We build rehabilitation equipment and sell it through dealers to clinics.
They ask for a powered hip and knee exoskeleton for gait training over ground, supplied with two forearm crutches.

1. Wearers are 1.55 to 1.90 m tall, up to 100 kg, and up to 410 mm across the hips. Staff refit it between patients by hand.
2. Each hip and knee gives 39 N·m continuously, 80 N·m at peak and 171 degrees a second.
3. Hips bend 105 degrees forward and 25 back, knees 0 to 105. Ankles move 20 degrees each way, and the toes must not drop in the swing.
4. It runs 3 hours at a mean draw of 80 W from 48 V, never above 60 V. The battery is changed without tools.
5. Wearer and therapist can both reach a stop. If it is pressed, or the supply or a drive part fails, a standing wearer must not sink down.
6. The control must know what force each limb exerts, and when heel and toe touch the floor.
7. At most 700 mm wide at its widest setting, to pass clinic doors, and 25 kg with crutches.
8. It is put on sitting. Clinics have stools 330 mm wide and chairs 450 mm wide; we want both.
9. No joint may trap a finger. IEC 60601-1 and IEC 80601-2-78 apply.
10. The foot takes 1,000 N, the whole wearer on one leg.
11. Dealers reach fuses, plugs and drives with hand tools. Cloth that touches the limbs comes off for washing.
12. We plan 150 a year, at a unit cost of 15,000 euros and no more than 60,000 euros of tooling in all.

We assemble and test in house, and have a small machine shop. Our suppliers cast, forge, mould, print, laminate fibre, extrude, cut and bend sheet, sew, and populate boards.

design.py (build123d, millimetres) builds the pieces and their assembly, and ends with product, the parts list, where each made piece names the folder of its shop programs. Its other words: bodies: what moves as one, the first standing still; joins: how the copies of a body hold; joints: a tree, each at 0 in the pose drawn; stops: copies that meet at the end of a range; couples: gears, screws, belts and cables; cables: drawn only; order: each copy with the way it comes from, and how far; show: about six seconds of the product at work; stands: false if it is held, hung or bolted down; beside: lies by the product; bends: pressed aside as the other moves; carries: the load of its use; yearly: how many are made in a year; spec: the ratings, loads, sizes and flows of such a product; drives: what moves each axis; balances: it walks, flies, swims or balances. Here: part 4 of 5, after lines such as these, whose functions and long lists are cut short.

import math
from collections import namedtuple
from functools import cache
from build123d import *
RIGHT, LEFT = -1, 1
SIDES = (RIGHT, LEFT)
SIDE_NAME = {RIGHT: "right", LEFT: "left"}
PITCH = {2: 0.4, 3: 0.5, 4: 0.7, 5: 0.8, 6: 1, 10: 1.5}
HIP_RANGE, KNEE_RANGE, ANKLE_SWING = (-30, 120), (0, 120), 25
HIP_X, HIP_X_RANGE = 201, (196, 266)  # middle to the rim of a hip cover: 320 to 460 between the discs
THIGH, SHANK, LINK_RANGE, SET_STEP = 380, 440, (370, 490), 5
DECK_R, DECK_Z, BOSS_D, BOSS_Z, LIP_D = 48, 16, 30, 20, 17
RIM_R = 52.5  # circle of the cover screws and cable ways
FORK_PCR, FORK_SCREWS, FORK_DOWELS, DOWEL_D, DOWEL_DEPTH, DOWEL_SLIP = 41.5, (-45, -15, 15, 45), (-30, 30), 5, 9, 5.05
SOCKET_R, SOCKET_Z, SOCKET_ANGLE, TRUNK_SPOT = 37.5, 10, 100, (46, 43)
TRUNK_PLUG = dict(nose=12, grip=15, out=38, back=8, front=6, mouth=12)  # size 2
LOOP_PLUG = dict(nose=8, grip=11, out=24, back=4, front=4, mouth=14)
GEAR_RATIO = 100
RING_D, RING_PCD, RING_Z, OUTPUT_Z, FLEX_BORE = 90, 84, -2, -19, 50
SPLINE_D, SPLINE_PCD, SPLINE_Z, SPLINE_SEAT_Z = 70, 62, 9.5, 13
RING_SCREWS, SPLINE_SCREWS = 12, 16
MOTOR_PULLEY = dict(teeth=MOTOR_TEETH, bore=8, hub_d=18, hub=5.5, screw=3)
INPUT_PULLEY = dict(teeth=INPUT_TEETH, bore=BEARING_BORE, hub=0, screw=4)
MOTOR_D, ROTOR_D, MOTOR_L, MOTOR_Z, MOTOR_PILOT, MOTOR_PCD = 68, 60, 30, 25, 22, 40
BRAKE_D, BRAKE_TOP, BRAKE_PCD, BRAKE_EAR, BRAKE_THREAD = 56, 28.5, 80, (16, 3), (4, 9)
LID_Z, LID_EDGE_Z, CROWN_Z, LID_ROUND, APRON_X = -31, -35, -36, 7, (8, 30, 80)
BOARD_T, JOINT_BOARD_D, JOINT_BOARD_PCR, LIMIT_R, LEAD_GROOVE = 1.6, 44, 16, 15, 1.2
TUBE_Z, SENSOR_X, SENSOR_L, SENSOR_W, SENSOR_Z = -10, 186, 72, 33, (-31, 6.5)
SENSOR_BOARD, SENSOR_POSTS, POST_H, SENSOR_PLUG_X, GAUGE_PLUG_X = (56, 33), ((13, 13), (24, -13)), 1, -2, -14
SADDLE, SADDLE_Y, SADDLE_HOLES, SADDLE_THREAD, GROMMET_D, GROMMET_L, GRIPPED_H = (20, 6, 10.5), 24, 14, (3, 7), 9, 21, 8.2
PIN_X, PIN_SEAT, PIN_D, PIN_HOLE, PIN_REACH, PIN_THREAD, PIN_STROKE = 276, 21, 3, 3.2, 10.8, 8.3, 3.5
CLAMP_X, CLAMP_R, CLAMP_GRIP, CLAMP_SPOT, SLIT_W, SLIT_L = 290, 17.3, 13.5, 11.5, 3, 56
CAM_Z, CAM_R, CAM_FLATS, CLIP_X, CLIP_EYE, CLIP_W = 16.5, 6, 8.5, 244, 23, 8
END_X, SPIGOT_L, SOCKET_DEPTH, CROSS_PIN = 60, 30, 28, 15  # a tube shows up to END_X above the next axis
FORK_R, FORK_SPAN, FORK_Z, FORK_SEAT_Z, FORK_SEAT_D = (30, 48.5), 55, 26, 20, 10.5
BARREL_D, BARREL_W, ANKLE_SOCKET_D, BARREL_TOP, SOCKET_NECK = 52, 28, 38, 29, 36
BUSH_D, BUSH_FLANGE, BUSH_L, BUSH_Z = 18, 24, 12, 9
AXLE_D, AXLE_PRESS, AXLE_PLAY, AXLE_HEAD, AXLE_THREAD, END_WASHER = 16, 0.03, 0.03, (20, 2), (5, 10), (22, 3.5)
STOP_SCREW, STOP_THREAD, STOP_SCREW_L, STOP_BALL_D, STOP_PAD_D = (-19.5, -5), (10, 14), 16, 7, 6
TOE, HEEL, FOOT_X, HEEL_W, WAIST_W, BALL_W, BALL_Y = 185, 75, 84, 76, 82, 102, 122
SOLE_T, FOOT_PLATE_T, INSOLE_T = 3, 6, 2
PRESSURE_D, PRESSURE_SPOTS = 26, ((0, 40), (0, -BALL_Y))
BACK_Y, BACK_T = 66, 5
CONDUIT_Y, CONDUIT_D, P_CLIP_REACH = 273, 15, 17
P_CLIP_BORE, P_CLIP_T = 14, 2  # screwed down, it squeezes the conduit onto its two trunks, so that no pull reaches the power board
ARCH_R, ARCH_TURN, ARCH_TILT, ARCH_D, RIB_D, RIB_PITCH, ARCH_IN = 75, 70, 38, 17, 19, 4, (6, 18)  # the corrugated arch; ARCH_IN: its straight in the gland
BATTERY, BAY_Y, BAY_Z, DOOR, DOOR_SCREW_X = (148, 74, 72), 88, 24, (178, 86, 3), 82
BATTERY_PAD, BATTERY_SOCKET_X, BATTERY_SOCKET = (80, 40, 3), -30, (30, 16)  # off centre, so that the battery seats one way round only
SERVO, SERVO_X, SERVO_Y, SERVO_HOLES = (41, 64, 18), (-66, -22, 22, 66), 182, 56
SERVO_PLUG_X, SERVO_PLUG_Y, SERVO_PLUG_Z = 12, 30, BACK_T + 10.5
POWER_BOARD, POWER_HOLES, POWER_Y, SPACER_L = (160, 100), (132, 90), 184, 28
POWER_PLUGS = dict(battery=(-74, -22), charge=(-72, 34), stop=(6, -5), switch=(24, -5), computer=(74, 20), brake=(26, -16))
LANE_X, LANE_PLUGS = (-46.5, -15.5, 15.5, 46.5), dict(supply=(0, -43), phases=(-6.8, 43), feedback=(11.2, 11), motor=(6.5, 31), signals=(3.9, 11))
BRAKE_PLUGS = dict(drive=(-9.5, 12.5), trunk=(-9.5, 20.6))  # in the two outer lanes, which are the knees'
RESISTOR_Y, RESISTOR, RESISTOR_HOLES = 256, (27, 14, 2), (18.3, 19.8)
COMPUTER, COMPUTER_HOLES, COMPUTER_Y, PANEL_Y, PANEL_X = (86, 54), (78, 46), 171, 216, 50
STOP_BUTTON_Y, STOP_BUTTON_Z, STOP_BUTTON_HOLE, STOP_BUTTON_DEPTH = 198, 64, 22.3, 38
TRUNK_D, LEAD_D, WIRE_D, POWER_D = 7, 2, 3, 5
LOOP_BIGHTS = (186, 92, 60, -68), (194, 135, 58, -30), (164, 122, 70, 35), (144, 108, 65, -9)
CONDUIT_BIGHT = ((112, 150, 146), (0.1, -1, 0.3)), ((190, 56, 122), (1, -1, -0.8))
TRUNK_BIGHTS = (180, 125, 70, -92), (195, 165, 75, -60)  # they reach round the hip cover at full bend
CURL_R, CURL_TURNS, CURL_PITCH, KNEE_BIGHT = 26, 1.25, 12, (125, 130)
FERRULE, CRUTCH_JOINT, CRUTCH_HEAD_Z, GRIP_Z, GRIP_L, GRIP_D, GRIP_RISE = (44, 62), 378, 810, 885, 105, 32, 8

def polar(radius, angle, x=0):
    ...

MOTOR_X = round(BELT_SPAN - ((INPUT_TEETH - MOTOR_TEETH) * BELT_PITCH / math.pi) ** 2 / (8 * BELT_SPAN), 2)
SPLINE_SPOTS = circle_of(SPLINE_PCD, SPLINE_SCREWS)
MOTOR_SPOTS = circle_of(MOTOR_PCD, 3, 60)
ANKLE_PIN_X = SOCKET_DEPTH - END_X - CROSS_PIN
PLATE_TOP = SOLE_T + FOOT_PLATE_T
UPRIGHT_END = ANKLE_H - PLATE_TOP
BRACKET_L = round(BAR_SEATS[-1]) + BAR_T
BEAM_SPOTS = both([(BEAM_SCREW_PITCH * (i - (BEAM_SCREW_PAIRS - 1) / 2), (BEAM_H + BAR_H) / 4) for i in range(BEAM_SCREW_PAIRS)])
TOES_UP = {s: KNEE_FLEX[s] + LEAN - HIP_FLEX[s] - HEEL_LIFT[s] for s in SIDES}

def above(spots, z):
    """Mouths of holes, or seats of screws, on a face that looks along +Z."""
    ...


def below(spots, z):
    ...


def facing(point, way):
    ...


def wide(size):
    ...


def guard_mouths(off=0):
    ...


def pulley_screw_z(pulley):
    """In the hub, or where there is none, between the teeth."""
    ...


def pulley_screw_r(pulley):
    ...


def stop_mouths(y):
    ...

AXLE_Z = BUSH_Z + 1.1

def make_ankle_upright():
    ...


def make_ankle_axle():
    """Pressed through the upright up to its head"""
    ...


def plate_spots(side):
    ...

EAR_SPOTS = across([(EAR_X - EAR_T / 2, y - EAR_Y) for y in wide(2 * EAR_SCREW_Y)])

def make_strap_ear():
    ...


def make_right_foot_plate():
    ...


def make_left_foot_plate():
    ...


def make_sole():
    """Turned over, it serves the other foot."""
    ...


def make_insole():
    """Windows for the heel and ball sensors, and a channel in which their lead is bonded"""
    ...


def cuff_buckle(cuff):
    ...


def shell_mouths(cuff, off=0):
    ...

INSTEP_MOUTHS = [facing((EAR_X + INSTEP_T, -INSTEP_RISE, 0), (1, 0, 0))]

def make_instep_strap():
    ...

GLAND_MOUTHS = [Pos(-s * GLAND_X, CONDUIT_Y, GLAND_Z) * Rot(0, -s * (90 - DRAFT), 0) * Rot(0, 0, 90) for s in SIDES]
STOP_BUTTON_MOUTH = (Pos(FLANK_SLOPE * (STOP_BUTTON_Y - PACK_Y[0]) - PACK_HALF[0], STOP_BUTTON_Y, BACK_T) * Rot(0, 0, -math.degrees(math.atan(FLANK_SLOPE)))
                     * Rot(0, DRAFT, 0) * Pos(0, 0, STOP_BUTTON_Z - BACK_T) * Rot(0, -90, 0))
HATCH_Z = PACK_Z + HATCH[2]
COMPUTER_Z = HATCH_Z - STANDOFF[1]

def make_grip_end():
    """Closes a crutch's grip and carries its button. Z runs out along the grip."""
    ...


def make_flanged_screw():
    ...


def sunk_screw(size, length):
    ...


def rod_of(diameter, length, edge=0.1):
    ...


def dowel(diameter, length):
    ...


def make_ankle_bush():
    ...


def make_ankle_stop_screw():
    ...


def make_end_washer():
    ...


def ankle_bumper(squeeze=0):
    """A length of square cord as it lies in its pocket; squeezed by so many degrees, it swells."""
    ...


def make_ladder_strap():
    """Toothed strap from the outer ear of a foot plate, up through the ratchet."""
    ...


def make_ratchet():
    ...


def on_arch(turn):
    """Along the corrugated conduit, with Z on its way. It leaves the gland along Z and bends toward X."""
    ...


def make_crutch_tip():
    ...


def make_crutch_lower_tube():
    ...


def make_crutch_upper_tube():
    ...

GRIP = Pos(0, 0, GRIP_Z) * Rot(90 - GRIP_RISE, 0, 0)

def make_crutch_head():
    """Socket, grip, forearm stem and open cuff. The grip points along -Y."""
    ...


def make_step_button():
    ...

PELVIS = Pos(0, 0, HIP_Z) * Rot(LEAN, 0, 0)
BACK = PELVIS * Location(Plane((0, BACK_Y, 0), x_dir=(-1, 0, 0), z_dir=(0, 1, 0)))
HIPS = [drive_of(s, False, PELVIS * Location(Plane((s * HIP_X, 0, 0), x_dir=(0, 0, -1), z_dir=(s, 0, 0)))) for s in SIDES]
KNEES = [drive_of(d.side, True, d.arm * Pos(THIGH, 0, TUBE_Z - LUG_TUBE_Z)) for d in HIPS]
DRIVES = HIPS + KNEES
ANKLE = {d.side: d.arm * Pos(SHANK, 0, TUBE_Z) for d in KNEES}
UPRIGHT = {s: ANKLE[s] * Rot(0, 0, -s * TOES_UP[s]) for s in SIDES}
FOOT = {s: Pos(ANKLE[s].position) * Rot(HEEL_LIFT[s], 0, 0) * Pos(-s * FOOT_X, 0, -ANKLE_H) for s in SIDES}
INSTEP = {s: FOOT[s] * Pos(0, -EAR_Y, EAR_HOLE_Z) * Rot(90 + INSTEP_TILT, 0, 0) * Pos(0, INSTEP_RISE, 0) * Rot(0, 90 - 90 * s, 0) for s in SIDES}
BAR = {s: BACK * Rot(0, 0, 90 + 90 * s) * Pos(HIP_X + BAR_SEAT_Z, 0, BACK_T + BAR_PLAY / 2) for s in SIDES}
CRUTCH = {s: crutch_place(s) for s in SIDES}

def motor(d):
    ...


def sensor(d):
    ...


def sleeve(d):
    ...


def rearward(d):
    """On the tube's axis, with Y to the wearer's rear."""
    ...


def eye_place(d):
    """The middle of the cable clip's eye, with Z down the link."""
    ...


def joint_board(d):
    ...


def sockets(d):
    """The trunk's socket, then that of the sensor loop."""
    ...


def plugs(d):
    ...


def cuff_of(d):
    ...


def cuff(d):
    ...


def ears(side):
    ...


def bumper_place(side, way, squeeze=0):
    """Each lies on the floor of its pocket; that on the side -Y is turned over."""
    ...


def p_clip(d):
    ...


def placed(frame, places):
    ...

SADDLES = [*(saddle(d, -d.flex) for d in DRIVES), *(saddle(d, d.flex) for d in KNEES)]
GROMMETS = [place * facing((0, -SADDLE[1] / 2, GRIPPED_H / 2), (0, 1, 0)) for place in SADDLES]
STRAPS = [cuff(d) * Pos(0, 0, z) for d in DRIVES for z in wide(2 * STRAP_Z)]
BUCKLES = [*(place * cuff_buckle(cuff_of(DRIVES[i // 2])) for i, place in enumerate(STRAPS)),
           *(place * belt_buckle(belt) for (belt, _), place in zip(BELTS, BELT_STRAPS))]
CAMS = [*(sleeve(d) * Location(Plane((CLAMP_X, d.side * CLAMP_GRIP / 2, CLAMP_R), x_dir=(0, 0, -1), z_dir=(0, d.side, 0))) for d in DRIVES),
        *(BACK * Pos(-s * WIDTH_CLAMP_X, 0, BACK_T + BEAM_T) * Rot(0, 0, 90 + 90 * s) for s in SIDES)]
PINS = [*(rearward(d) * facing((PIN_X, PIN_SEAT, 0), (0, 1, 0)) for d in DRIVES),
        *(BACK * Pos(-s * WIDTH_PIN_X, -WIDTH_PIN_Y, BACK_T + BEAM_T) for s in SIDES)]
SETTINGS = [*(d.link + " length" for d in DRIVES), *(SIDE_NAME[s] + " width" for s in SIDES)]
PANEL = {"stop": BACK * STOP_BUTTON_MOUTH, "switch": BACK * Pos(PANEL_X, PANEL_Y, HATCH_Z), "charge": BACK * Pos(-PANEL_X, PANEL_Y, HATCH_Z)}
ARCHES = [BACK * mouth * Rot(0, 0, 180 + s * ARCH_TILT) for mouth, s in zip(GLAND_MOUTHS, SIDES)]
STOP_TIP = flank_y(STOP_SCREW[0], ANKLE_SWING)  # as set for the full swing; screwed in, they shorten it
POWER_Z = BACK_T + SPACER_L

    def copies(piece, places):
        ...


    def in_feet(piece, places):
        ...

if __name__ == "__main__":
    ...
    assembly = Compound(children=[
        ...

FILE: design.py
        *in_feet(dowel(DOWEL_D, 36), lambda s: [ANKLE[s] * facing((ANKLE_PIN_X, -18, 0), (0, 1, 0))]),  # Barrel pin
        *in_feet(make_ankle_bush(), lambda s: placed(ANKLE[s], above([(0, 0)], BUSH_Z) + below([(0, 0)], -BARREL_W / 2))),  # Ankle bush
        *copies(make_ankle_axle(), UPRIGHT.values()),  # Ankle axle
        *in_feet(make_end_washer(), lambda s: [UPRIGHT[s] * Pos(0, 0, AXLE_Z)]),  # End washer
        *in_feet(sunk_screw(5, 12), lambda s: [UPRIGHT[s] * Pos(0, 0, AXLE_Z + END_WASHER[1])]),  # Axle screw
        *copies(ankle_bumper(), [bumper_place(RIGHT, 1), bumper_place(RIGHT, -1), bumper_place(LEFT, 1)]),  # Ankle bumper
        bumper_place(LEFT, -1, TOES_UP[LEFT]) * ankle_bumper(TOES_UP[LEFT]),  # Squeezed ankle bumper-1
        *copies(make_ankle_upright(), UPRIGHT.values()),  # Ankle upright
        *in_feet(make_ankle_stop_screw(), lambda s: placed(ANKLE[s], stop_mouths(STOP_TIP))),  # Ankle stop screw
        FOOT[RIGHT] * make_right_foot_plate(),  # Right foot plate-1
        FOOT[LEFT] * make_left_foot_plate(),  # Left foot plate-1
        *in_feet(sunk_screw(6, 16), lambda s: placed(FOOT[s], below(plate_spots(s), SOLE_T))),  # Foot screw
        *in_feet(make_strap_ear(), ears),  # Strap ear
        *in_feet(sunk_screw(4, 12), lambda s: placed(FOOT[s], below(EAR_SPOTS, SOLE_T))),  # Ear screw
        *in_feet(make_sole(), lambda s: [FOOT[s] * Pos(0, 0, SOLE_T / 2) * Rot(0, 90 - 90 * s, 0) * Pos(0, 0, -SOLE_T / 2)]),  # Sole
        *in_feet(make_insole(), lambda s: [FOOT[s] * Pos(0, 0, PLATE_TOP + INSOLE_T / 2) * Rot(0, 90 - 90 * s, 0) * Pos(0, 0, -INSOLE_T / 2)]),  # Insole
        *in_feet(rod_of(PRESSURE_D, INSOLE_T + 0.3), lambda s: placed(FOOT[s], above(PRESSURE_SPOTS, PLATE_TOP))),  # Pressure sensor
        *in_feet(make_instep_strap(), lambda s: [INSTEP[s] * Rot(0, 180, 0)]),  # Instep strap
        *copies(make_ladder_strap(), INSTEP.values()),  # Ladder strap
        *copies(make_ratchet(), INSTEP.values()),  # Ratchet buckle
        *in_feet(make_flanged_screw(), lambda s: [INSTEP[s] * Rot(0, a, 0) * INSTEP_MOUTHS[0] for a in (0, 180)]),  # Strap screw
        *copies(make_crutch_tip(), CRUTCH.values()),  # Crutch tip
        *copies(make_crutch_lower_tube(), CRUTCH.values()),  # Crutch lower tube
        *copies(make_crutch_upper_tube(), CRUTCH.values()),  # Crutch upper tube
        *copies(make_crutch_head(), CRUTCH.values()),  # Crutch head
        *in_feet(make_grip_end(), lambda s: [CRUTCH[s] * GRIP * Pos(0, 0, GRIP_L)]),  # Grip end
        *in_feet(make_step_button(), lambda s: [CRUTCH[s] * GRIP * Pos(0, 0, GRIP_L + 18)]),  # Step button
    ])


# ---------------------------------------------------------------- the product

def spot(frame, x=0, y=0, z=0):
    return [round(v, 3) for v in (frame * Pos(x, y, z)).position]


def way(frame, x, y, z):
    return [round(v, 6) for v in ((frame * Pos(x, y, z)).position - frame.position).normalized()]


def share(index, *pieces):
    """The copies that fall to one drive, foot or setting. A piece is a name, or (name, how many each has)."""
    counted = [(p, 1) if isinstance(p, str) else p for p in pieces]
    return [f"{name}-{index * count + i + 1}" for name, count in counted for i in range(count)]


def one(index, name):
    return f"{name}-{index + 1}"


def made(material, finish, *names):
    return {name: {"folder": name.lower().replace(" ", "_"), "material": material, "finish": finish} for name in names}


def standard(size, *names):
    return {name: {"bought": size} for name in names}


def bought(name, material, finish, grams, *threads, **more):
    return {"bought": name, "material": material, "finish": finish, "grams": grams, **({"threads": list(threads)} if threads else {}), **more}


def thread(male, size, z0, z1, pitch=None, at=(0, 0)):
    return {"male": male, "d": size, "pitch": pitch or PITCH[size], "from": [*at, z0], "to": [*at, z1]}


def bought_pulley(pulley, grams):
    z, size = pulley_screw_z(pulley), pulley["screw"]
    tapped = {**thread(False, size, 0, 0), "from": [pulley_screw_r(pulley), 0, z], "to": [pulley["bore"] / 2, 0, z]}
    return bought(f"toothed pulley HTD 3M, {pulley['teeth']} teeth, for a 6 mm belt, one flange, {'with' if pulley['hub'] else 'no'} hub, bore {pulley['bore']} H7", "aluminium", "aluminium", grams, tapped)


ALLOY, PLAIN_ALLOY, STAINLESS = "aluminium 7075-T6", "aluminium 6061-T6", "stainless steel 303"
ANODISED, BLACK, GREY = "#1b1c20 anodised", "#1b1c20 paint", "#a9b7c6 paint"
WHITE, SLATE, CLOTH, NYLON, RED = "#f1f3f7 plastic", "#a9b7c6 plastic", "#15161a fabric", "#1d1e22 plastic", "#d8202a plastic"
FORK_SCREW = "Fork screw, thread lock"
REDUCER = "strain wave reducer SHF-20-100, with crossed roller bearing and lip seal"
MOTOR = "flat brushless motor 48 V 0.44 N m, wound for 3500 rpm at 39 V, open rotor, with Hall sensors and encoder"
BRAKE = "spring-applied power-off brake 48 V 1 N m, bore 10, with economiser: 12 W to lift, 1.5 W to hold"
PLUNGER, BUMPER = "spring indexing plunger GN 717-3-M6, with rest position", "square urethane cord 9 mm, 95 Shore A, cut to 27"
CAM_LEVER, BUCKLE, RATCHET, CRUTCH_NAME = "cam lever M5", "side-release buckle 25 mm", "ratchet buckle with ladder strap 20 mm", "forearm crutch, telescopic"

PIECES = {
    **made(ALLOY, ANODISED, "Drive housing", "Output arm", "Force sensor", "Knee lug", "Hip bracket", "Width bar", "Ankle barrel", "Ankle upright", "Sleeve", "Thigh tube", "Shank tube",
           "Thigh bow", "Shank bow", "Thigh shell", "Shank shell", "Right foot plate", "Left foot plate", "Back plate"),
    **made(PLAIN_ALLOY, ANODISED, "Crossbeam", "Strap ear"),
    **made(PLAIN_ALLOY, "aluminium", "Motor plate"),
    **made("aluminium 6063-T6", GREY, "Handle"),
    **made(STAINLESS, "stainless steel", "Input shaft"),
    **made("stainless steel 420", "stainless steel", "Ankle axle"),
    **made("PC-ABS", WHITE, "Sensor cap"),
    **made("PA12", "#f1f3f7 paint", "Right hip cover", "Left hip cover", "Right knee cover", "Left knee cover"),
    **made("PA12", BLACK, "Right hip disc", "Left hip disc", "Right knee disc", "Left knee disc", "Finger guard", "Grip end"),
    **made("PC-ABS V0", SLATE, "Back shell"),
    **made("aluminium 5052-H32", GREY, "Battery door", "Service hatch"),
    **made("rubber", "black rubber", "Sole", "Insole"),
    **made("foam", "black foam", "Battery pad"),
    **made("fabric", CLOTH, "Thigh pad", "Shank pad", "Thigh patch", "Shank patch", "Thigh strap", "Shank strap", "Upper belt", "Lower belt", "Upper belt patch", "Lower belt patch",
           "Upper belt strap", "Lower belt strap", "Instep strap", "Lower back pad", "Upper back pad", "Lumbar pad"),
    **made("FR4", "green plastic", "Power board", "Joint board", "Sensor board"),
    **standard("ISO4762 M3x8", "Socket screw", "Cover screw"),
    **standard("ISO4762 M3x10", "Spline screw"),
    **standard("ISO4762 M3x12", "Cap screw"),
    **standard("ISO4762 M3x25", "Output screw"),
    **standard("ISO4762 M3x30", "Disc screw"),
    **standard("ISO4762 M5x16", "Sensor screw"),
    **standard("ISO4762 M6x16", FORK_SCREW),
    **standard("ISO4762 M6x20", "Bar screw"),
    **standard("ISO7380 M3x6", "Board screw", "Resistor screw", "Hatch screw"),
    **standard("ISO7380 M3x8", "Servo screw", "Guard screw"),
    **standard("ISO7380 M3x16", "Saddle screw"),
    **standard("ISO7380 M4x8", "Pack screw"),
    **standard("ISO7380 M4x10", "Brake screw"),
    **standard("ISO7380 M4x12", "Plate screw"),
    **standard("ISO7380 M5x8", "Clip screw", "Belt screw"),
    **standard("ISO10642 M3x8", "Shell screw"),
    **standard("ISO10642 M4x8", "Sleeve screw"),
    **standard("ISO10642 M4x10", "Motor screw"),
    **standard("ISO10642 M4x12", "Back screw", "Ear screw"),
    **standard("ISO10642 M5x12", "Handle screw", "Axle screw"),
    **standard("ISO10642 M5x16", "Bow screw"),
    **standard("ISO10642 M6x16", "Foot screw"),
    **standard("ISO7045 M2x4", "Joint board screw"),
    **standard("ISO7045 M2x5", "Sensor board screw"),
    **standard("ISO4026 M3x5", "Motor pulley screw"),
    **standard("ISO4026 M4x6", "Input pulley screw"),
    **standard("ISO7040 M5", "Cam nut"),
    **standard("ISO2338 3x10", "Sensor dowel"),
    **standard("ISO2338 5x16", "Fork dowel"),
    **standard("ISO2338 5x24", "Lug pin"),
    **standard("ISO2338 5x36", "Barrel pin"),
    **standard("INSERT M2x3", "Disc insert"),
    **standard("INSERT M3x4", "Cover insert", "Cap insert", "Hatch insert"),
    **standard("STANDOFF M3x8", "Computer standoff"),
    **standard("INSERT M4x6", "Door insert"),
    **standard("BEARING 6900", "Bearing inner ring", "Bearing outer ring"),
    **standard("ORING 54x1", "Spline O-ring"),
    **standard("ORING 72x1", "Output O-ring"),
    **standard("MAGNET 6x2.5", "Encoder magnet"),
    "Circular spline": bought(REDUCER, "steel", "blackened steel", 330, *(thread(False, 3, SPLINE_Z, SPLINE_Z - 8, at=p) for p in SPLINE_SPOTS)),
    "Flexspline": bought(REDUCER, "steel", "blackened steel", 390),
    "Wave generator": bought(REDUCER, "steel", "steel", 90),
    "Motor stator": bought(MOTOR, "steel", "aluminium", 250, *(thread(False, 4, 0, -7.5, at=p) for p in MOTOR_SPOTS)),
    "Motor rotor": bought(MOTOR, "steel", "steel", 130),
    "Key": bought("parallel key DIN 6885 A 3x3x12", "steel", "steel", 1),
    "Brake body": bought(BRAKE, "steel", "zinc steel", 135),
    "Brake hub": bought(BRAKE, "steel", "steel", 20),
    "Brake key": bought("parallel key DIN 6885 A 3x3x8", "steel", "steel", 0.5),
    "Toothed belt": bought("toothed belt HTD 3M, 315 long, 6 wide", "rubber CR", "black rubber", 5),
    "Input pulley": bought_pulley(INPUT_PULLEY, 34),
    "Motor pulley": bought_pulley(MOTOR_PULLEY, 27),
    "Bearing spacer": bought("spacer ring 10.1 x 13 x 3", "steel", "steel", 1.2),
    "Pulley spacer": bought("spacer ring 10.1 x 13 x 8.5", "steel", "steel", 3.6),
    "Stop pin": bought("hardened dowel pin ISO 8734 6x18", "bearing steel 100Cr6", "steel", 4),
    "End washer": bought("countersunk end washer GN 184-22", "stainless steel", "blackened steel", 9),
    "Ankle stop screw": bought("ball point thrust screw GN 605 M10x16, with flat-faced swivel ball and locking patch", "bearing steel 100Cr6", "blackened steel", 7,
                               thread(True, STOP_THREAD[0], STOP_SCREW_L, 1.5)),
    "Ankle bumper": bought(BUMPER, "TPU", "black rubber", 2.6),
    "Squeezed ankle bumper": bought(BUMPER, "TPU", "black rubber", 2.6),
    "Strap screw": bought("flanged button screw ISO 7380-2 M5x8", "steel", "blackened steel", 2.5, thread(True, 5, 0, -8)),
    "Stop buffer": bought("urethane buffer sleeve 5.8 x 8.5 x 9", "TPU", "black rubber", 0.3),
    "Limit reflector": bought("polished aluminium reflector disc 5 x 2", "aluminium", "chrome", 0.1),
    "Strain gauge": bought("foil strain gauge half bridge 350 ohm, with leads", "PET", "#c98a2b plastic", 0.03),
    "Trunk socket": bought("keyed elbow socket, size 2, 3 poles of 10 A and 14 of 2 A, 60 V", "PA6", NYLON, 9, thread(False, 3, 0, 5)),
    "Loop socket": bought("keyed elbow socket, size 1, 4 poles of 2 A", "PA6", NYLON, 3, thread(False, 3, 0, 5)),
    "Trunk plug": bought("keyed push-pull plug, size 2, 3 poles of 10 A and 14 of 2 A, 60 V", "PA6", NYLON, 13),
    "Loop plug": bought("keyed push-pull plug, size 1, 4 poles of 2 A", "PA6", NYLON, 5),
    "Cable clip": bought("nylon tube clip 33 mm with slit cable eye", "PA6", NYLON, 2, flexible=True),
    "Loop grommet": bought("slit rubber bend relief grommet 9 x 21, for 7 mm cable", "rubber EPDM", "black rubber", 0.6),
    "Lead grommet": bought("slit rubber bend relief grommet 9 x 21, for 2 mm cable", "rubber EPDM", "black rubber", 1.1),
    "Trunk grommet": bought("slit rubber grommet, groove 9 x 8, for 7 mm cable", "rubber EPDM", "black rubber", 0.4),
    "Cable saddle": bought("nylon strain relief cable clamp 9 mm, holes 14 apart", "PA6", NYLON, 0.7),
    "Lead bush": bought("slit silicone cable bush 6 x 3 x 8", "silicone", "black rubber", 0.1),
    "Conduit clip": bought("nylon P-clip 14 mm", "PA6", NYLON, 3),
    "Cam stud": bought(CAM_LEVER, "stainless steel", "blackened steel", 9, thread(True, 5, -CLAMP_GRIP - 6.7, -8)),
    "Cam lever": bought(CAM_LEVER, "aluminium", BLACK, 7),
    "Key screw": bought("dog point set screw ISO 4028 M6x10, with locking patch", "steel", "blackened steel", 1.5, thread(True, 6, 0, -8.5)),
    "Plunger body": bought(PLUNGER, "stainless steel", "stainless steel", 2.5, thread(True, 6, 0, -PIN_THREAD)),
    "Length pin": bought(PLUNGER, "stainless steel", NYLON, 2),
    "Ankle bush": bought("flanged plain bush 16 x 18 x 12, PTFE-lined bronze", "phosphor bronze", "bronze", 7),
    "Pressure sensor": bought("foot pressure sensor 26 mm, 1000 N, with lead", "PET", "black plastic", 2),
    "Buckle body": bought(BUCKLE, "acetal (POM)", NYLON, 7),
    "Buckle tongue": bought(BUCKLE, "acetal (POM)", NYLON, 5),
    "Ladder strap": bought(RATCHET, "TPU", NYLON, 9),
    "Ratchet buckle": bought(RATCHET, "PA6", NYLON, 22),
    "Belt washer": bought("thick washer DIN 7349 5.3 x 15 x 2", "stainless steel", "stainless steel", 2.4),
    "Battery": bought("lithium-ion battery 46.8 V 5.8 Ah 271 Wh, 13S2P, with protection board and thermistor", "ABS", "black plastic", 1400),
    "Battery socket": bought("snap-in blade socket 60 V 30 A", "PA6", NYLON, 12),
    "Servo drive": bought("servo drive 90 V 10 A, CANopen, with 5 V keep-alive, brake output, and inputs for Halls, encoder, PWM encoder and limit switch", "aluminium", "#30343c paint", 60),
    "Thermal pad": bought("silicone thermal pad 0.5 mm", "silicone", "#7d94b8 plastic", 3),
    "Brake resistor": bought("aluminium-housed resistor 15 ohm, rated 25 W, for pulses of 600 J", "aluminium", "#b8923a anodised", 14),
    "Spacer": bought("hexagon spacer M3 x 28, male and female", "aluminium", "aluminium", 2, thread(True, 3, 0, -BACK_T), thread(False, 3, SPACER_L, SPACER_L - 8)),
    "Computer": bought("embedded computer 5 V 5 W, with two CAN ports, four analogue inputs and radio", "FR4", "green plastic", 45),
    "Emergency stop button": bought("emergency stop button 22 mm, latching, two NC contacts 60 V 3 A", "PA6", RED, 45, thread(True, 22, 0, -14, 1)),
    "Main switch": bought("latching push switch 16 mm, with guard collar, 60 V 3 A", "stainless steel", "stainless steel", 15, thread(True, 16, 0, -12, 1)),
    "Charge socket": bought("charging socket 12 mm, 54.6 V 3 A", "brass", "chrome", 8, thread(True, 12, 0, -10, 1)),
    "Stop button nut": bought("panel nut M22 x 1", "PA6", NYLON, 2, thread(False, 22, 0, 5, 1)),
    "Switch nut": bought("panel nut M16 x 1", "brass", "chrome", 3, thread(False, 16, 0, 3, 1)),
    "Socket nut": bought("panel nut M12 x 1", "brass", "chrome", 2, thread(False, 12, 0, 3, 1)),
    "Conduit gland": bought("split conduit gland M25 x 1.5", "PA6", NYLON, 10, thread(True, 25, 0, -8, 1.5)),
    "Conduit arch": bought("slit corrugated conduit 19 mm", "PA6", NYLON, 7),
    "Gland nut": bought("split lock nut M25 x 1.5", "PA6", NYLON, 2, thread(False, 25, 0, 5, 1.5)),
    "Thumb screw": bought("knurled thumb screw DIN 464 M4x10", "stainless steel", "stainless steel", 8, thread(True, 4, 0, -10)),
    "Crutch tip": bought(CRUTCH_NAME, "rubber", "black rubber", 50),
    "Crutch lower tube": bought(CRUTCH_NAME, "aluminium", BLACK, 115),
    "Crutch upper tube": bought(CRUTCH_NAME, "aluminium", BLACK, 135),
    "Crutch head": bought(CRUTCH_NAME, "PA6", NYLON, 250),
    "Step button": bought("radio push button 19 mm, sealed, charged through its bezel", "ABS", RED, 25),
}

CRUTCH_PARTS = ("Crutch tip", "Crutch lower tube", "Crutch upper tube", "Crutch head")
LOCK = ("Cam stud", "Cam nut", "Plunger body")
BUMPERS = [share(0, ("Ankle bumper", 2)), ["Ankle bumper-3", "Squeezed ankle bumper-1"]]
CAM_OPEN = 90


def leg_of(d):
    """0 for the right leg, 1 for the left."""
    return SIDES.index(d.side)


def sided(side, name):
    return f"{SIDE_NAME[side].title()} {name}-1"


def white_cover_of(d):
    return sided(d.side, "knee cover" if d.knee else "hip cover")


def disc_of(d):
    return sided(d.side, "knee disc" if d.knee else "hip disc")


def limb_part(d, name, count=1):
    return share(leg_of(d), (("Shank " if d.knee else "Thigh ") + name, count))


def knee_parts(d, *pieces):
    return share(leg_of(d), *pieces) if d.knee else []


def hip_parts(d, *pieces):
    return [] if d.knee else share(leg_of(d), *pieces)


def cable_clamps(d):
    """The number of each saddle on an arm, and the grommet under it: the sensor loop's, and on a shank the foot lead's."""
    return [(d.index, one(d.index, "Loop grommet")), *((len(DRIVES) + leg_of(d), grommet) for grommet in knee_parts(d, "Lead grommet"))]


def housing_side(d):
    return [white_cover_of(d), disc_of(d), one(2 * d.index + 1, "Bearing outer ring"), *knee_parts(d, "Brake body", ("Brake screw", 2)),
            *share(d.index, "Drive housing", "Circular spline", "Spline O-ring", ("Spline screw", SPLINE_SCREWS), "Toothed belt", "Motor plate", "Motor stator",
                   ("Motor screw", 3), ("Plate screw", 4), ("Stop pin", 2), ("Stop buffer", 2), ("Fork dowel", 2), (FORK_SCREW, 4), "Trunk socket", "Loop socket", ("Socket screw", 2),
                   "Lead bush", "Trunk plug", "Loop plug", ("Cover insert", 3), ("Cover screw", 3), ("Disc screw", 3), "Joint board", ("Disc insert", 2), ("Joint board screw", 2))]


def arm_side(d):
    return [one(2 * d.index, "Bearing outer ring"), *(copy for name in ("bow", "shell", "pad", "patch") for copy in limb_part(d, name)), *limb_part(d, "strap", 2),
            *(copy for i, grommet in cable_clamps(d) for copy in (grommet, *share(i, "Cable saddle", ("Saddle screw", 2)))), *hip_parts(d, "Trunk grommet"),
            *share(d.index, "Output arm", "Flexspline", "Output O-ring", ("Output screw", RING_SCREWS), "Encoder magnet", ("Limit reflector", 2), "Finger guard", ("Guard screw", 2),
                   "Force sensor", ("Strain gauge", 2), ("Sensor screw", 4), "Sensor board", ("Sensor board screw", 2), "Sensor cap", ("Cap insert", 2), ("Cap screw", 2), "Sleeve",
                   ("Sensor dowel", 2), "Sleeve screw", "Key screw", "Cable clip", *LOCK, ("Bow screw", 2), ("Shell screw", 4), ("Buckle body", 2), ("Buckle tongue", 2))]


BODIES = {"pelvis": ["Crossbeam-1"]}
for hip, knee in zip(HIPS, KNEES):
    n, s = leg_of(hip), hip.side
    BODIES |= {
        hip.fixed: [*share(n, "Width bar", "Hip bracket", ("Bar screw", 2), "Conduit clip", "Clip screw"), *housing_side(hip)],
        hip.moving: arm_side(hip),
        hip.slider: [*share(n, "Thigh tube", "Knee lug", "Lug pin"), *housing_side(knee)],
        knee.moving: arm_side(knee),
        knee.slider: [*share(n, "Shank tube", "Ankle barrel", "Barrel pin", ("Ankle bush", 2), ("Ankle stop screw", 2)), *BUMPERS[n]],
        SIDE_NAME[s] + " foot": [sided(s, "foot plate"), *share(n, "Ankle axle", "End washer", "Axle screw", "Ankle upright", ("Foot screw", 3), ("Strap ear", 2), ("Ear screw", 4),
                                                                "Sole", "Insole", ("Pressure sensor", 2), "Instep strap", "Ladder strap", "Ratchet buckle", ("Strap screw", 2))]}
for d in DRIVES:
    BODIES |= {d.name + " input": share(d.index, "Input shaft", "Key", "Wave generator", ("Bearing inner ring", 2), "Bearing spacer", "Input pulley", "Input pulley screw")
               + (knee_parts(d, "Brake key", "Brake hub") or share(d.index, "Pulley spacer")),
               d.name + " rotor": share(d.index, "Motor rotor", "Motor pulley", "Motor pulley screw")}
for i, name in enumerate(SETTINGS):
    BODIES |= {name + " pin": share(i, "Length pin"), name + " lever": share(i, "Cam lever")}


def joined(kind, copies, to):
    return [[copy, to, kind] for copy in copies]


def buckled(strap, pad, buckle):
    return joined("sew", [pad, one(buckle, "Buckle body")], strap)


# In the legs, screws that go into aluminium or steel get medium thread lock, those in inserts none. Sleeves and tubes are bonded with retaining compound.
# "glue" under the cuff pads and back pads is self-adhesive hook-and-loop tape, so that they come off for washing
JOINS = [*joined("press", share(0, ("Hatch insert", 4), ("Door insert", 2)), "Back shell-1"), ["Battery socket-1", "Back shell-1", "snap"],
         *joined("press", share(0, ("Computer standoff", 4)), "Service hatch-1"), *([one(n, "Conduit arch"), one(n, "Conduit gland"), "snap"] for n in (0, 1)),
         ["Battery pad-1", "Battery door-1", "glue"], *joined("glue", ["Lower back pad-1", "Upper back pad-1"], "Back plate-1")]
for i, belt in enumerate(("Upper belt", "Lower belt")):
    JOINS += [*buckled(belt + " strap-1", belt + "-1", len(STRAPS) + i), [belt + " patch-1", belt + "-1", "sew"], ["Lumbar pad-1", belt + "-1", "glue"]]
for d in DRIVES:
    n, (pad,), (shell,) = d.index, limb_part(d, "pad"), limb_part(d, "shell")
    JOINS += [*joined("press", [*share(n, ("Stop pin", 2), ("Fork dowel", 2), "Lead bush"), one(2 * n + 1, "Bearing outer ring")], one(n, "Drive housing")),
              *joined("press", [one(2 * n, "Bearing inner ring"), one(n, "Key"), *knee_parts(d, "Brake key")], one(n, "Input shaft")),
              *([one(2 * n + i, "Stop buffer"), one(2 * n + i, "Stop pin"), "press"] for i in (0, 1)),
              *([one(n, name + " plug"), one(n, name + " socket"), "press"] for name in ("Trunk", "Loop")),
              *joined("press", share(n, ("Cover insert", 3)), white_cover_of(d)), *joined("press", share(n, ("Disc insert", 2)), disc_of(d)),
              *joined("press", share(n, ("Cap insert", 2)), one(n, "Sensor cap")), *([grommet, one(i, "Cable saddle"), "clamp"] for i, grommet in cable_clamps(d)),
              *joined("press", share(n, ("Sensor dowel", 2)), one(n, "Output arm")),
              *joined("glue", share(n, "Encoder magnet", ("Limit reflector", 2)), one(n, "Output arm")),
              *joined("glue", share(n, ("Strain gauge", 2)), one(n, "Force sensor")), [one(n, "Cable clip"), one(n, "Sleeve"), "clamp"], [pad, shell, "glue"],
              [one(n, "Sleeve"), one(n, "Force sensor"), "glue"], *joined("sew", limb_part(d, "patch"), pad),
              *joined("clamp", hip_parts(d, "Trunk grommet"), one(n, "Cable clip"))]
    for i, strap in enumerate(limb_part(d, "strap", 2)):
        JOINS += buckled(strap, pad, 2 * n + i)
for n, s in enumerate(SIDES):
    JOINS += [[one(n, "Lug pin"), one(n, "Knee lug"), "press"], [one(n, "Thigh tube"), one(n, "Knee lug"), "glue"], [one(n, "Shank tube"), one(n, "Ankle barrel"), "glue"],
              *joined("press", share(n, "Barrel pin", ("Ankle bush", 2)), one(n, "Ankle barrel")), [one(n, "Ankle axle"), one(n, "Ankle upright"), "press"],
              *joined("glue", BUMPERS[n], one(n, "Ankle barrel")),
              *joined("glue", share(n, "Sole", "Insole", ("Pressure sensor", 2)), sided(s, "foot plate")), [one(n, "Ratchet buckle"), one(n, "Instep strap"), "sew"],
              [one(n, "Grip end"), one(n, "Crutch head"), "glue"], [one(n, "Step button"), one(n, "Grip end"), "glue"]]


def hinge(name, on, moves, frame, axis=(0, 0, 1), **more):
    return {"name": name, "type": "hinge", "on": on, "moves": moves, "at": spot(frame), "axis": way(frame, *axis), **more}

def setting(i, on, moves, frame, now, limits, holds_by):
    """A slide that is set by hand, with the plunger and cam lever that are undone first. Let go, the plunger's spring finds the next hole."""
    name = SETTINGS[i]
    return [{**hinge(name + " pin", on, name + " pin", PINS[i]), "type": "slide", "range": [0, PIN_STROKE], "holds_by": share(i, "Length pin", "Plunger body")},
            hinge(name + " lever", on, name + " lever", CAMS[i] * Pos(0, 0, CAM_Z), (0, -1, 0), range=[0, CAM_OPEN], holds_by=share(i, "Cam lever", "Cam stud")),
            {**hinge(name, on, moves, frame, (1, 0, 0)), "type": "slide", "range": [v - now for v in limits], "holds_by": holds_by,
             "after": {name + " lever": CAM_OPEN, name + " pin": PIN_STROKE}}]


JOINTS, COUPLES, BENDS = [], [], []
STOPS = [{"joint": name + " pin", "at": at, "between": share(i, "Length pin", "Plunger body")} for i, name in enumerate(SETTINGS) for at in (0, PIN_STROKE)]
for n, s in enumerate(SIDES):
    JOINTS += setting(len(DRIVES) + n, "pelvis", HIPS[n].fixed, BAR[s], HIP_X, HIP_X_RANGE, share(n, "Width bar") + ["Crossbeam-1"])
    STOPS += [{"joint": SETTINGS[len(DRIVES) + n], "at": x - HIP_X, "between": [one(n, "Width bar"), one(len(DRIVES) + n, "Cam stud")]} for x in HIP_X_RANGE]
for d in DRIVES:
    JOINTS += [hinge(d.name, d.fixed, d.moving, d.frame, (0, 0, d.flex), range=[a - d.angle for a in d.limits]),
               hinge(d.name + " input", d.fixed, d.name + " input", d.frame, (0, 0, d.flex)), hinge(d.name + " rotor", d.fixed, d.name + " rotor", motor(d), (0, 0, d.flex)),
               *setting(d.index, d.moving, d.slider, sleeve(d), d.length, LINK_RANGE, limb_part(d, "tube") + share(d.index, "Sleeve"))]
    STOPS += [{"joint": SETTINGS[d.index], "at": length - d.length, "between": limb_part(d, "tube") + share(d.index, "Key screw")} for length in LINK_RANGE]
    COUPLES += [{"follows": d.name + " input", "drive": d.name, "ratio": -GEAR_RATIO, "between": share(d.index, "Wave generator", "Flexspline"), "unit": True},
                {"follows": d.name + " rotor", "drive": d.name + " input", "between": share(d.index, "Motor pulley", "Input pulley"), "belt": one(d.index, "Toothed belt")}]
for n, s in enumerate(SIDES):
    name, foot, ends = SIDE_NAME[s] + " ankle", SIDE_NAME[s] + " foot", [a - TOES_UP[s] for a in (-ANKLE_SWING, ANKLE_SWING)]
    JOINTS.append(hinge(name, KNEES[n].slider, foot, ANKLE[s], (0, 0, -s), range=ends, holds_by=[BUMPERS[n][1], one(n, "Ankle upright")]))
    STOPS += [{"joint": name, "at": a, "between": [one(n, "Ankle upright"), screw]} for a, screw in zip(ends, share(n, ("Ankle stop screw", 2))[::-s])]
    BENDS += [[bumper, one(n, "Ankle upright")] for bumper in BUMPERS[n]]


# ---------------------------------------------------------------- order of assembly

def put(copies, frame, direction=(0, 0, 1), travel=30):
    return {"put": copies, "from": way(frame, *direction), "travel": travel}


def start(*copies):
    return {"put": list(copies)}


def group(name, *steps):
    return {"group": name, "steps": list(steps)}


UP, DOWN, ALONG, BACKWARD, ACROSS = (0, 0, 1), (0, 0, -1), (1, 0, 0), (-1, 0, 0), (0, 1, 0)


def lock_steps(i):
    return [put(share(i, "Cam stud", "Cam lever"), CAMS[i]), put(share(i, "Plunger body", "Length pin"), PINS[i])]


def strap_steps(strap, buckle):
    return [put(share(buckle, "Buckle body", "Buckle tongue"), BUCKLES[buckle]), {"put": [strap], "in_place": "threaded"}]


def cuff_steps(d):
    n, at = d.index, cuff(d)
    screws, mouths = share(n, ("Shell screw", 4)), placed(at, shell_mouths(cuff_of(d)))
    return [put(limb_part(d, "bow"), at, BACKWARD), put(share(n, ("Bow screw", 2)), at, BACKWARD, 20), put(limb_part(d, "shell"), at, (-1, -0.8, 0), 20),
            *(put(screws[i:i + 2], mouths[i], UP, 15) for i in (0, 2)), put(limb_part(d, "pad"), d.arm, ALONG, 140), put(limb_part(d, "patch"), at * cuff_buckle(cuff_of(d))),
            *(step for i, strap in enumerate(limb_part(d, "strap", 2)) for step in strap_steps(strap, 2 * n + i))]


def brake_steps(d):
    if not d.knee:
        return [put(share(d.index, "Pulley spacer"), d.frame)]
    return [put(knee_parts(d, "Brake key"), d.frame, ALONG, 10), put(knee_parts(d, "Brake body", "Brake hub"), d.frame), put(knee_parts(d, ("Brake screw", 2)), d.frame)]


def clamp_steps(d):
    return [put(copies, d.frame) for i, grommet in cable_clamps(d) for copies in ([grommet], share(i, "Cable saddle"), share(i, ("Saddle screw", 2)))]


def drive_steps(d):
    n, at, arm = d.index, d.frame, d.arm

    def its(*pieces):
        return share(n, *pieces)

    def part(name):
        return f"{d.name} {name}"

    inner, outer = (share(2 * n + i, "Bearing inner ring", "Bearing outer ring") for i in (0, 1))
    fork = [part("link")] if d.knee else []
    clip = its("Cable clip") if d.knee else ["@" + part("clip")]
    return [
        group(part("shaft"), start(*its("Input shaft")), put(inner, at, DOWN), put(its("Key"), at, ALONG, 10)),
        group(part("housing"), start(*its("Drive housing")), put(outer, at, DOWN), put(its(("Stop pin", 2)), at, DOWN), put(its(("Stop buffer", 2)), at, DOWN),
              put(its(("Fork dowel", 2), "Trunk socket", "Loop socket", "Lead bush"), at), put(its(("Socket screw", 2)), at, DOWN)),
        group(part("motor"), start(*its("Motor stator", "Motor rotor")), put(its("Motor plate"), at), put(its(("Motor screw", 3)), at)),
        group(part("sensor"), start(*its("Force sensor")), put([one(2 * n, "Strain gauge")], arm, (0, -1, 0)), put([one(2 * n + 1, "Strain gauge")], arm, ACROSS),
              put(its("Sleeve"), arm, ALONG, 80), put(its("Sleeve screw"), at, DOWN), put(its("Sensor board"), at), put(its(("Sensor board screw", 2)), at)),
        group(part("cap"), start(*its("Sensor cap")), put(its(("Cap insert", 2)), at, DOWN)),
        group(part("cover"), start(white_cover_of(d)), put(its(("Cover insert", 3)), at, DOWN)),
        group(part("disc"), start(disc_of(d)), put(its(("Disc insert", 2)), at), put(its("Joint board"), at), put(its(("Joint board screw", 2)), at)),
        *(group(name, start(*share(leg_of(d), "Knee lug")), put(share(leg_of(d), "Thigh tube"), at, BACKWARD, 40), put(share(leg_of(d), "Lug pin"), at, ACROSS)) for name in fork),
        *(group(part("clip"), start(*its("Cable clip")), put([copy], arm, ALONG, 15)) for copy in hip_parts(d, "Trunk grommet")),
        group(part("drive"), start(*its("Output arm")), put(its("Encoder magnet", ("Limit reflector", 2)), at, DOWN), put(its("Output O-ring", ("Sensor dowel", 2)), at),
              put(["@" + part("shaft")], at), put(its("Circular spline", "Flexspline", "Wave generator"), at, UP, 70), put(its(("Output screw", RING_SCREWS)), at),
              put(its("Spline O-ring"), at, UP, 40), put(["@" + part("housing")], at, UP, 70), put(its(("Spline screw", SPLINE_SCREWS)), at),
              put(["@" + name for name in fork] or share(leg_of(d), "Hip bracket"), at), put(its((FORK_SCREW, 4)), at),
              put(its("Bearing spacer"), at), *brake_steps(d), put(its("Input pulley"), at), put(its("Input pulley screw"), at, ALONG, 22),
              put(["@" + part("motor")], at, UP, 40), put(its(("Plate screw", 4)), at),
              put(its("Toothed belt"), at), put(its("Motor pulley"), at), put(its("Motor pulley screw"), at, ALONG, 12),
              put(["@" + part("sensor")], at, UP, 50), put(its(("Sensor screw", 4)), at), *clamp_steps(d), put(["@" + part("cap")], at, UP, 50), put(its(("Cap screw", 2)), at, DOWN),
              put(["@" + part("cover")], at, UP, 60), put(its(("Cover screw", 3)), at, DOWN),
              *(put([plug], place, ALONG) for plug, place in zip(its("Trunk plug", "Loop plug"), sockets(d))),
              put(its("Finger guard"), at, DOWN), *(put([screw], arm * mouth, UP, 12) for screw, mouth in zip(its(("Guard screw", 2)), guard_mouths())),
              put(["@" + part("disc")], at, DOWN, 40), put(its(("Disc screw", 3)), at, DOWN, 40), put(clip, rearward(d), ACROSS, 40), *cuff_steps(d))]


def telescope_steps(d, inner):
    return [start(f"@{d.name} drive"), put([inner], d.arm, ALONG, 170), put(share(d.index, "Key screw"), rearward(d), (0, -1, 0)), *lock_steps(d.index),
            put(share(d.index, "Cam nut"), CAMS[d.index], DOWN, 20)]


def leg_steps(n, s):
    def its(*pieces):
        return share(n, *pieces)

    who, foot, ankle = SIDE_NAME[s], FOOT[s], ANKLE[s]
    return [
        group(who + " upright", start(*its("Ankle upright")), put(its("Ankle axle"), ankle, DOWN, 45)),
        group(who + " tread", start(sided(s, "foot plate")), put(its(("Strap ear", 2)), foot), put(its(("Ear screw", 4)), foot, DOWN),
              put(its("Sole"), foot, DOWN), put(its("Insole", ("Pressure sensor", 2)), foot, UP, 5),
              {"put": its("Instep strap"), "in_place": "wound"}, put(its("Ladder strap", "Ratchet buckle"), foot, (s, 0, 0.6)),
              put([one(2 * n, "Strap screw")], foot, (s, 0, 0)), put([one(2 * n + 1, "Strap screw")], foot, (-s, 0, 0))),
        group(who + " lower leg", start(*its("Ankle barrel")), put([one(2 * n, "Ankle bush")], ankle), put([one(2 * n + 1, "Ankle bush")], ankle, DOWN),
              put(its("Shank tube"), ankle, BACKWARD, 40), put(its("Barrel pin"), ankle, ACROSS, 45), put(BUMPERS[n], ankle, DOWN),
              *(put([screw], ankle * mouth, UP, 15) for screw, mouth in zip(its(("Ankle stop screw", 2)), stop_mouths(STOP_TIP))),
              put([f"@{who} upright"], ankle, DOWN), put(its("End washer"), ankle), put(its("Axle screw"), ankle),
              put([f"@{who} tread"], foot, DOWN, 80), put(its(("Foot screw", 3)), foot, DOWN)),
        *drive_steps(KNEES[n]), group(who + " knee unit", *telescope_steps(KNEES[n], f"@{who} lower leg")),
        *drive_steps(HIPS[n]), group(who + " leg", *telescope_steps(HIPS[n], f"@{who} knee unit"), put(its("Conduit clip"), p_clip(HIPS[n])), put(its("Clip screw"), p_clip(HIPS[n])))]


def put_along(copies, *moves):
    return {"put": copies, "path": [[v * travel for v in direction] for direction, travel in moves]}


def gland_steps(i, mouth):
    return [put(share(i, "Conduit gland"), mouth), put_along(share(i, "Gland nut"), (way(mouth, *DOWN), 14), (way(BACK, 0, -1, 0), 50), (way(BACK, *DOWN), 80)),
            put(share(i, "Conduit arch"), mouth)]


def first(name, count):
    return share(0, (name, count))


ORDER = [
    *(step for n, s in enumerate(SIDES) for step in leg_steps(n, s)),
    group("back frame", start("Back plate-1"), put([*first("Thermal pad", 4), *first("Spacer", 4), "Brake resistor-1"], BACK), put(first("Servo drive", 4), BACK),
          put(first("Servo screw", 8) + first("Resistor screw", 2), BACK), put(["Power board-1"], BACK), put(first("Board screw", 4), BACK),
          put(first("Handle", 2), BACK), put(first("Handle screw", 4), BACK, DOWN)),
    group("back cover", start("Back shell-1"), put(first("Hatch insert", 4) + first("Door insert", 2), BACK),
          *(step for i, mouth in enumerate(GLAND_MOUTHS) for step in gland_steps(i, BACK * mouth)), put(["Battery socket-1"], BACK, UP, 100),
          put(["Emergency stop button-1"], PANEL["stop"], UP, 45), put_along(["Stop button nut-1"], (way(PANEL["stop"], *DOWN), 40), (way(BACK, *DOWN), 90))),
    group("hatch", start("Service hatch-1"), put(first("Computer standoff", 4), BACK), put(["Main switch-1", "Charge socket-1"], BACK, UP, 45),
          put(["Switch nut-1", "Socket nut-1"], BACK, DOWN, 45), put(["Computer-1"], BACK, DOWN), put(share(1, ("Board screw", 4)), BACK, DOWN)),
    group("door", start("Battery door-1"), put(["Battery pad-1"], BACK, DOWN)),
    start("Crossbeam-1"), put(first("Width bar", 2), BACK, DOWN), put(share(2, ("Cam nut", 2)), BACK, DOWN), *lock_steps(4), *lock_steps(5),
    put(["@back frame"], BACK, DOWN, 60), put(first("Back screw", len(BEAM_SPOTS)), BACK, DOWN), put(["@back cover"], BACK, UP, 110), put(first("Pack screw", 4), BACK, UP, 100),
    put(["@hatch"], BACK, UP, 45), put(first("Hatch screw", 4), BACK),
    put(["Battery-1"], BACK, UP, 90), put(["@door"], BACK), put(first("Thumb screw", 2), BACK), put(["Lower back pad-1", "Upper back pad-1"], BACK, DOWN),
    *(step for i, belt in enumerate(("Upper belt", "Lower belt")) for step in ({"put": [belt + "-1"], "in_place": "wound"}, put([belt + " patch-1"], BUCKLES[len(STRAPS) + i]),
                                                                              *strap_steps(belt + " strap-1", len(STRAPS) + i))),
    put(first("Belt washer", 4), BACK, DOWN), put(first("Belt screw", 4), BACK, DOWN), put(["Lumbar pad-1"], BACK, DOWN),
    *(step for n, s in enumerate(SIDES) for step in (put([f"@{SIDE_NAME[s]} leg"], BAR[s], ALONG, 200), put(share(n, ("Bar screw", 2)), BAR[s], ALONG))),
    *(step for n, s in enumerate(SIDES) for step in (put(share(n, *CRUTCH_PARTS), PELVIS, (s, -1, 0), 200), put(share(n, "Grip end"), CRUTCH[s] * GRIP), put(share(n, "Step button"), CRUTCH[s] * GRIP, UP, 70)))]


# ---------------------------------------------------------------- cables

def via(body, frame, *points):
    """Points of a cable on one body, each with its direction."""
    return [[body, spot(frame, *point), way(frame, *direction)] for point, direction in points]


def mirrored(body, frame, side, *points):
    """The same, with Y to the given side."""
    return via(body, frame, *(((x, side * y, z), (u, side * v, w)) for (x, y, z), (u, v, w) in points))


def cable(diameter, *runs, finish="black rubber"):
    return {"d": diameter, "finish": finish, "through": [point for run in runs for point in run]}


def plug_end(d, i, direction):
    return via(d.fixed, plugs(d)[i], (((TRUNK_PLUG, LOOP_PLUG)[i]["out"], 0, 0), direction))


def bight(d, x, y, radius, height):
    """Slack on the side away from which the joint bends."""
    return mirrored(d.fixed, d.frame, -d.flex, ((x, y + radius, 0.8 * height), (1, 0, height / 200)), ((x + radius, y, height), (0, -1, 0)))


def clip_eye(d):
    return via(d.moving, eye_place(d), ((0, 0, 0), UP))


def knee_curl(knee):
    """From the thigh's clip round the curl, whose last turn runs straight into the plug."""
    (radius, angle), (x, y) = KNEE_BIGHT, TRUNK_SPOT
    middle = Vector(x - CURL_R, y + TRUNK_PLUG["mouth"] + TRUNK_PLUG["out"], SOCKET_Z)
    turns = [(middle + Vector(*polar(CURL_R, a), CURL_PITCH * a / 360), (*polar(CURL_R, a - 90), -CURL_PITCH / math.tau)) for a in range(round(360 * CURL_TURNS), 0, -45)]
    return mirrored(knee.fixed, knee.frame, knee.side, ((*polar(radius, angle), 0), (*polar(1, angle - 90), 0)), *turns)


def in_arch(hip, turn, apart=0):
    return via("pelvis", ARCHES[hip.index] * on_arch(turn), ((0, apart, 0), UP))


def conduit_run(hip, apart=0):
    """From the arch on top of the back unit, behind the handle, through its bight to the clip on the hip bracket."""
    x, eye = -hip.side, BRACKET_L + P_CLIP_BORE / 2 + P_CLIP_T - BACK_Y
    return [*in_arch(hip, ARCH_TURN, apart), *via("pelvis", BACK, *(((x * a + apart, b, c), (x * u, v, w)) for (a, b, c), (u, v, w) in CONDUIT_BIGHT)),
            *via(hip.fixed, BACK, ((x * (HIP_X + FORK_SEAT_Z - P_CLIP_REACH) + apart, -10, eye), (0, -1, 0)))]


def power_plug(x, y, height, direction):
    return (x, POWER_Y + y, POWER_Z + BOARD_T + height), direction


def lane_plug(lane_x, name, height, direction):
    x, y = LANE_PLUGS[name]
    return power_plug(lane_x + x, y, height, direction)


def trunk_run(hip, lane, apart):
    """Each starts on the far side of the power board, which gives it room to turn into its gland."""
    return [*via("pelvis", BACK, lane_plug(hip.side * lane, "motor", 14.5, ACROSS)), *via("pelvis", ARCHES[hip.index], ((0, apart, -10), UP)),
            *in_arch(hip, 0, apart), *in_arch(hip, ARCH_TURN / 2, apart), *conduit_run(hip, apart)]


def leg_cables(hip, knee):
    s, foot, apart = hip.side, SIDE_NAME[hip.side] + " foot", TRUNK_D / 2 + 0.1
    heel, toe = PRESSURE_SPOTS
    floor = PLATE_TOP + LEAD_D / 2
    return [cable(CONDUIT_D, conduit_run(hip)),
            cable(TRUNK_D, trunk_run(hip, LANE_X[2], -apart), plug_end(hip, 0, BACKWARD)),
            cable(TRUNK_D, trunk_run(hip, LANE_X[3], apart), bight(hip, *TRUNK_BIGHTS[hip.index]),
                  via(hip.moving, rearward(hip), ((SENSOR_X + 12, 70, s * -12), (0.4, -1, s * 0.3))), clip_eye(hip), knee_curl(knee), plug_end(knee, 0, BACKWARD)),
            cable(LEAD_D, in_grommet(knee, len(DRIVES) + leg_of(knee), out=True), clip_eye(knee),
                  mirrored(knee.slider, ANKLE[s], s, ((-125, 92, -20), ALONG), ((-END_X + 10, BARREL_D / 2 + 4, BARREL_W / 2 - 5), ALONG)), mirrored(foot, UPRIGHT[s], s, ((UPRIGHT_END - 30, heel[1], -18), ALONG)),
                  via(foot, FOOT[s], ((s * (HEEL_W / 2 + 4), heel[1], floor), (-s, 0, 0)), ((s * PRESSURE_D / 2, heel[1], floor), (-s, 0, 0)))),
            cable(LEAD_D, via(foot, FOOT[s], *(((0, y, floor), (0, -1, 0)) for y in (heel[1] - PRESSURE_D / 2, toe[1] + PRESSURE_D / 2))))]


def in_grommet(d, i, out=False):
    """Through the grommet under a saddle, inward or outward."""
    points = [((0, 0, z), UP if out else DOWN) for z in (GROMMET_L, 0)]
    return via(d.moving, GROMMETS[i], *points[::-1 if out else 1])


# Under a cap, the loose cores of a cable from its saddle up to the socket of the sensor board
BOARD_LEAD = [((0, -SADDLE[1] / 2, GRIPPED_H / 2), (0, -1, 0)), ((0, SENSOR_W / 2 + 1.3 - SADDLE_Y, GRIPPED_H / 2 + 3.2), UP), ((0, -2, SENSOR_Z[1] - 3 - OUTPUT_Z), UP),
              ((0, SENSOR_BOARD[1] / 2 - 1 - SADDLE_Y, SENSOR_Z[1] + POST_H + BOARD_T + 1.5 - OUTPUT_Z), (0, -1, 0))]
GAUGE_LEAD = [((0, SENSOR_W / 2 + 0.8, sum(SENSOR_Z) / 2 + 3), (-1, 0, 1)), ((GAUGE_PLUG_X, SENSOR_W / 2 + 2.5, SENSOR_Z[1]), UP),
              ((GAUGE_PLUG_X, SENSOR_BOARD[1] / 2 - 1, SENSOR_Z[1] + POST_H + BOARD_T + 1.5), (0, -1, 0))]


def round_motor(angle, radius, z, turn=1):
    return (*polar(radius, angle, MOTOR_X), z), (*polar(turn, angle + 90), 0)


def drive_cables(d):
    """The leads of joint board, loop socket, motor and brake all end in the trunk's socket."""
    s, sunk, (x, y) = d.side, WIRE_D / 2 - LEAD_GROOVE, TRUNK_SPOT
    back, flank = y - TRUNK_PLUG["back"], x + TRUNK_PLUG["grip"] / 2 + 1.25

    def between_deck_and_motor(z):
        return [((x, -26, z), (0.4, 1, 0)), ((DECK_R + 6, 0, z), ACROSS), ((x, 26, z), (-0.2, 1, 0)), ((x - 1, back, z), ACROSS)]

    way_up = via(d.fixed, joint_board(d), ((JOINT_BOARD_D / 2 - 1.5, 0, BOARD_T + 1), ALONG), ((JOINT_BOARD_D / 2 + 10, 0, sunk), ALONG), ((RIM_R - 9, 0, sunk), ALONG),
                 ((RIM_R, 0, sunk + 9), UP), ((RIM_R, 0, -LID_Z), UP))
    if d.knee:
        onward = [((12, 0.5 - RIM_R, 9), (1, 0.2, 0)), *between_deck_and_motor(9)]
        link = [round_motor(-SOCKET_ANGLE - 10, SOCKET_R + 2, 4, -1), ((58, -43, 4), (-1, 0.2, 0)), *between_deck_and_motor(4)]
    else:
        onward = [((-RIM_R, 0, 11), UP), ((-42, 2, 19), (1, 0.3, 0)), ((0, 22, 18), ALONG), ((32, 16, 18), (1, 0.1, 0)), ((x - 1, back, 16), (0, 1, -0.2))]
        link = [round_motor(SOCKET_ANGLE + 10, SOCKET_R + 2, 4), ((flank, y, 4), BACKWARD)]
    brake_leads = [[((*polar(BRAKE_D / 2, 40), DECK_Z + 6), (*polar(1, 40), 0)), ((x - 1, back, 16), (0.3, 1, -0.2))]] * d.knee
    motor_lead = [round_motor(SOCKET_ANGLE, MOTOR_D / 2 + 1.5, MOTOR_Z - 5.5), ((68, y, 17), (-1, 0.25, -0.3)), ((flank, y + 1, 14), BACKWARD)]
    return [cable(WIRE_D, way_up, mirrored(d.fixed, d.frame, s, *onward)), cable(LEAD_D, mirrored(d.fixed, d.frame, s, *link)),
            cable(POWER_D, mirrored(d.fixed, d.frame, s, *motor_lead)), *(cable(LEAD_D, mirrored(d.fixed, d.frame, s, *lead)) for lead in brake_leads),
            cable(TRUNK_D, plug_end(d, 1, ALONG), bight(d, *LOOP_BIGHTS[d.index]), in_grommet(d, d.index)),
            *(cable(1, via(d.moving, SADDLES[i], *BOARD_LEAD)) for i, _ in cable_clamps(d)), *(cable(1, mirrored(d.moving, sensor(d), side, *GAUGE_LEAD)) for side in SIDES)]


def back_cables():
    """What is on the hatch has a loop in its lead, so that the hatch lifts 100 before a plug is pulled."""
    low, high = (SERVO_Y + y for y in wide(2 * SERVO_PLUG_Y))
    under, over = (POWER_Y + y for y in wide(POWER_BOARD[1] + 5))
    header, minus_y = COMPUTER[1] / 2 - 4, (0, -1, 0)
    runs = [(POWER_D, [((BATTERY_SOCKET_X - 13, BAY_Y, BAY_Z - 10), BACKWARD), ((-86, 118, 14), (-0.3, 1, 0.1)), ((-94, 146, 40), (0, 0.4, 1)), ((-88, 156, 64), (1, 0.5, 0.2)),
                       power_plug(*POWER_PLUGS["battery"], 10, DOWN)]),
            (WIRE_D, [((-PANEL_X, PANEL_Y, HATCH_Z - 16), DOWN), ((-52, 198, 72), minus_y), ((-56, 160, 74), minus_y), ((-70, 144, 78), BACKWARD), ((-86, 162, 82), ACROSS),
                      ((-78, 202, 83), (0.2, 1, 0)), ((-72, 220, 62), DOWN), power_plug(*POWER_PLUGS["charge"], 7, DOWN)]),
            (WIRE_D, [(spot(STOP_BUTTON_MOUTH, z=-STOP_BUTTON_DEPTH), ALONG), ((-18, 186, 68), (1, -0.4, 0)), power_plug(*POWER_PLUGS["stop"], 7, DOWN)]),
            (WIRE_D, [((PANEL_X, PANEL_Y, HATCH_Z - 32), DOWN), ((64, 200, 58), (1, -1, 0)), ((84, 170, 62), minus_y), ((60, 144, 62), BACKWARD), ((32, 158, 62), (-0.5, 1, 0)),
                      power_plug(*POWER_PLUGS["switch"], 7, DOWN)]),
            (WIRE_D, [((22, COMPUTER_Y + header, COMPUTER_Z - 10), DOWN), ((32, 178, 70), (0.5, -1, 0)), ((62, 148, 72), ALONG), ((88, 176, 72), ACROSS),
                      power_plug(*POWER_PLUGS["computer"], 7, DOWN)]),
            (LEAD_D, [((20, COMPUTER_Y - header, COMPUTER_Z - 10), DOWN), ((36, 160, 74), (1, 1, 0)), ((70, 186, 80), ALONG), ((92, 160, 74), (0, -1, -0.5)),
                      ((88, 138, 36), DOWN), ((SERVO_X[-1] + SERVO_PLUG_X + 4, low, SERVO_PLUG_Z), ACROSS)])]
    for way in (1, -1):
        terminal, (x, y) = (way * (RESISTOR[0] / 2 + 10), RESISTOR_Y, BACK_T + RESISTOR[1] / 2), POWER_PLUGS["brake"]
        runs.append((LEAD_D, [(terminal, (way, 0, 0)), ((way * 33, over + 6, 30), UP), ((way * 33, PANEL_Y, 60), minus_y), ((x + way * 7 - 5, POWER_Y + 3, 60), (0.4 - 0.6 * way, -1, 0)),
                              power_plug(x + way * 2, y, 11, DOWN)]))
    for x, lane in zip(SERVO_X, LANE_X):
        power, signal = x - SERVO_PLUG_X, x + SERVO_PLUG_X
        runs += [(WIRE_D, [lane_plug(lane, "supply", 10, UP), ((lane - 16, under, 42), DOWN), ((lane - 16, under, 30), DOWN), ((power, low, SERVO_PLUG_Z), ACROSS)]),
                 (WIRE_D, [((power, high, SERVO_PLUG_Z), ACROSS), ((power, over + 3, POWER_Z), UP), ((power, over + 3, 46), UP), lane_plug(lane, "phases", 11, DOWN)]),
                 (LEAD_D, [((signal, high, SERVO_PLUG_Z), ACROSS), ((signal, over + 2, POWER_Z), UP), ((lane + 15, PANEL_Y, 56), minus_y), lane_plug(lane, "feedback", 4.3, DOWN)])]
    for x, lane in zip(SERVO_X[::3], LANE_X[::3]):  # the brake outputs of the knees' drives
        out, (u, v) = x + SERVO_PLUG_X - 4, BRAKE_PLUGS["drive"]
        runs.append((LEAD_D, [((out, high, SERVO_PLUG_Z), ACROSS), ((out, over + 2, POWER_Z), UP), ((lane + u, PANEL_Y, 52), minus_y), power_plug(lane + u, v, 7, DOWN)]))
    for a, b in zip(SERVO_X, SERVO_X[1:]):
        runs.append((LEAD_D, [((a + SERVO_PLUG_X + 4, low, SERVO_PLUG_Z - 3), minus_y), (((a + b) / 2 + SERVO_PLUG_X, low - 9, 8), ALONG), ((b + SERVO_PLUG_X - 4, low, SERVO_PLUG_Z - 3), ACROSS)]))
    return [cable(d, via("pelvis", BACK, *points)) for d, points in runs]


CABLES = [*back_cables(), *(c for hip, knee in zip(HIPS, KNEES) for c in leg_cables(hip, knee)), *(c for d in DRIVES for c in drive_cables(d))]


HEEL_STRIKE, STANCE, PUSH_OFF, SWING, SEATED = (34, 8, -8), (16, 16, 7), (-10, 14, 18), (42, 72, 5), (80, 90, 17)


def stride(right_hip, right_knee, right_ankle, left_hip, left_knee, left_ankle, seconds=0.7):
    driven = {d.name: a - d.angle for d, a in zip(DRIVES, (right_hip, left_hip, right_knee, left_knee))}
    return {"move": {**driven, "right ankle": right_ankle - TOES_UP[RIGHT], "left ankle": left_ankle - TOES_UP[LEFT]}, "seconds": seconds}


product = {
    "name": "Lower limb rehabilitation exoskeleton",
    "yearly": 150,
    "pieces": PIECES,
    "bodies": BODIES,
    "joins": JOINS,
    "joints": JOINTS,
    "stops": STOPS,
    "couples": COUPLES,
    "bends": BENDS,
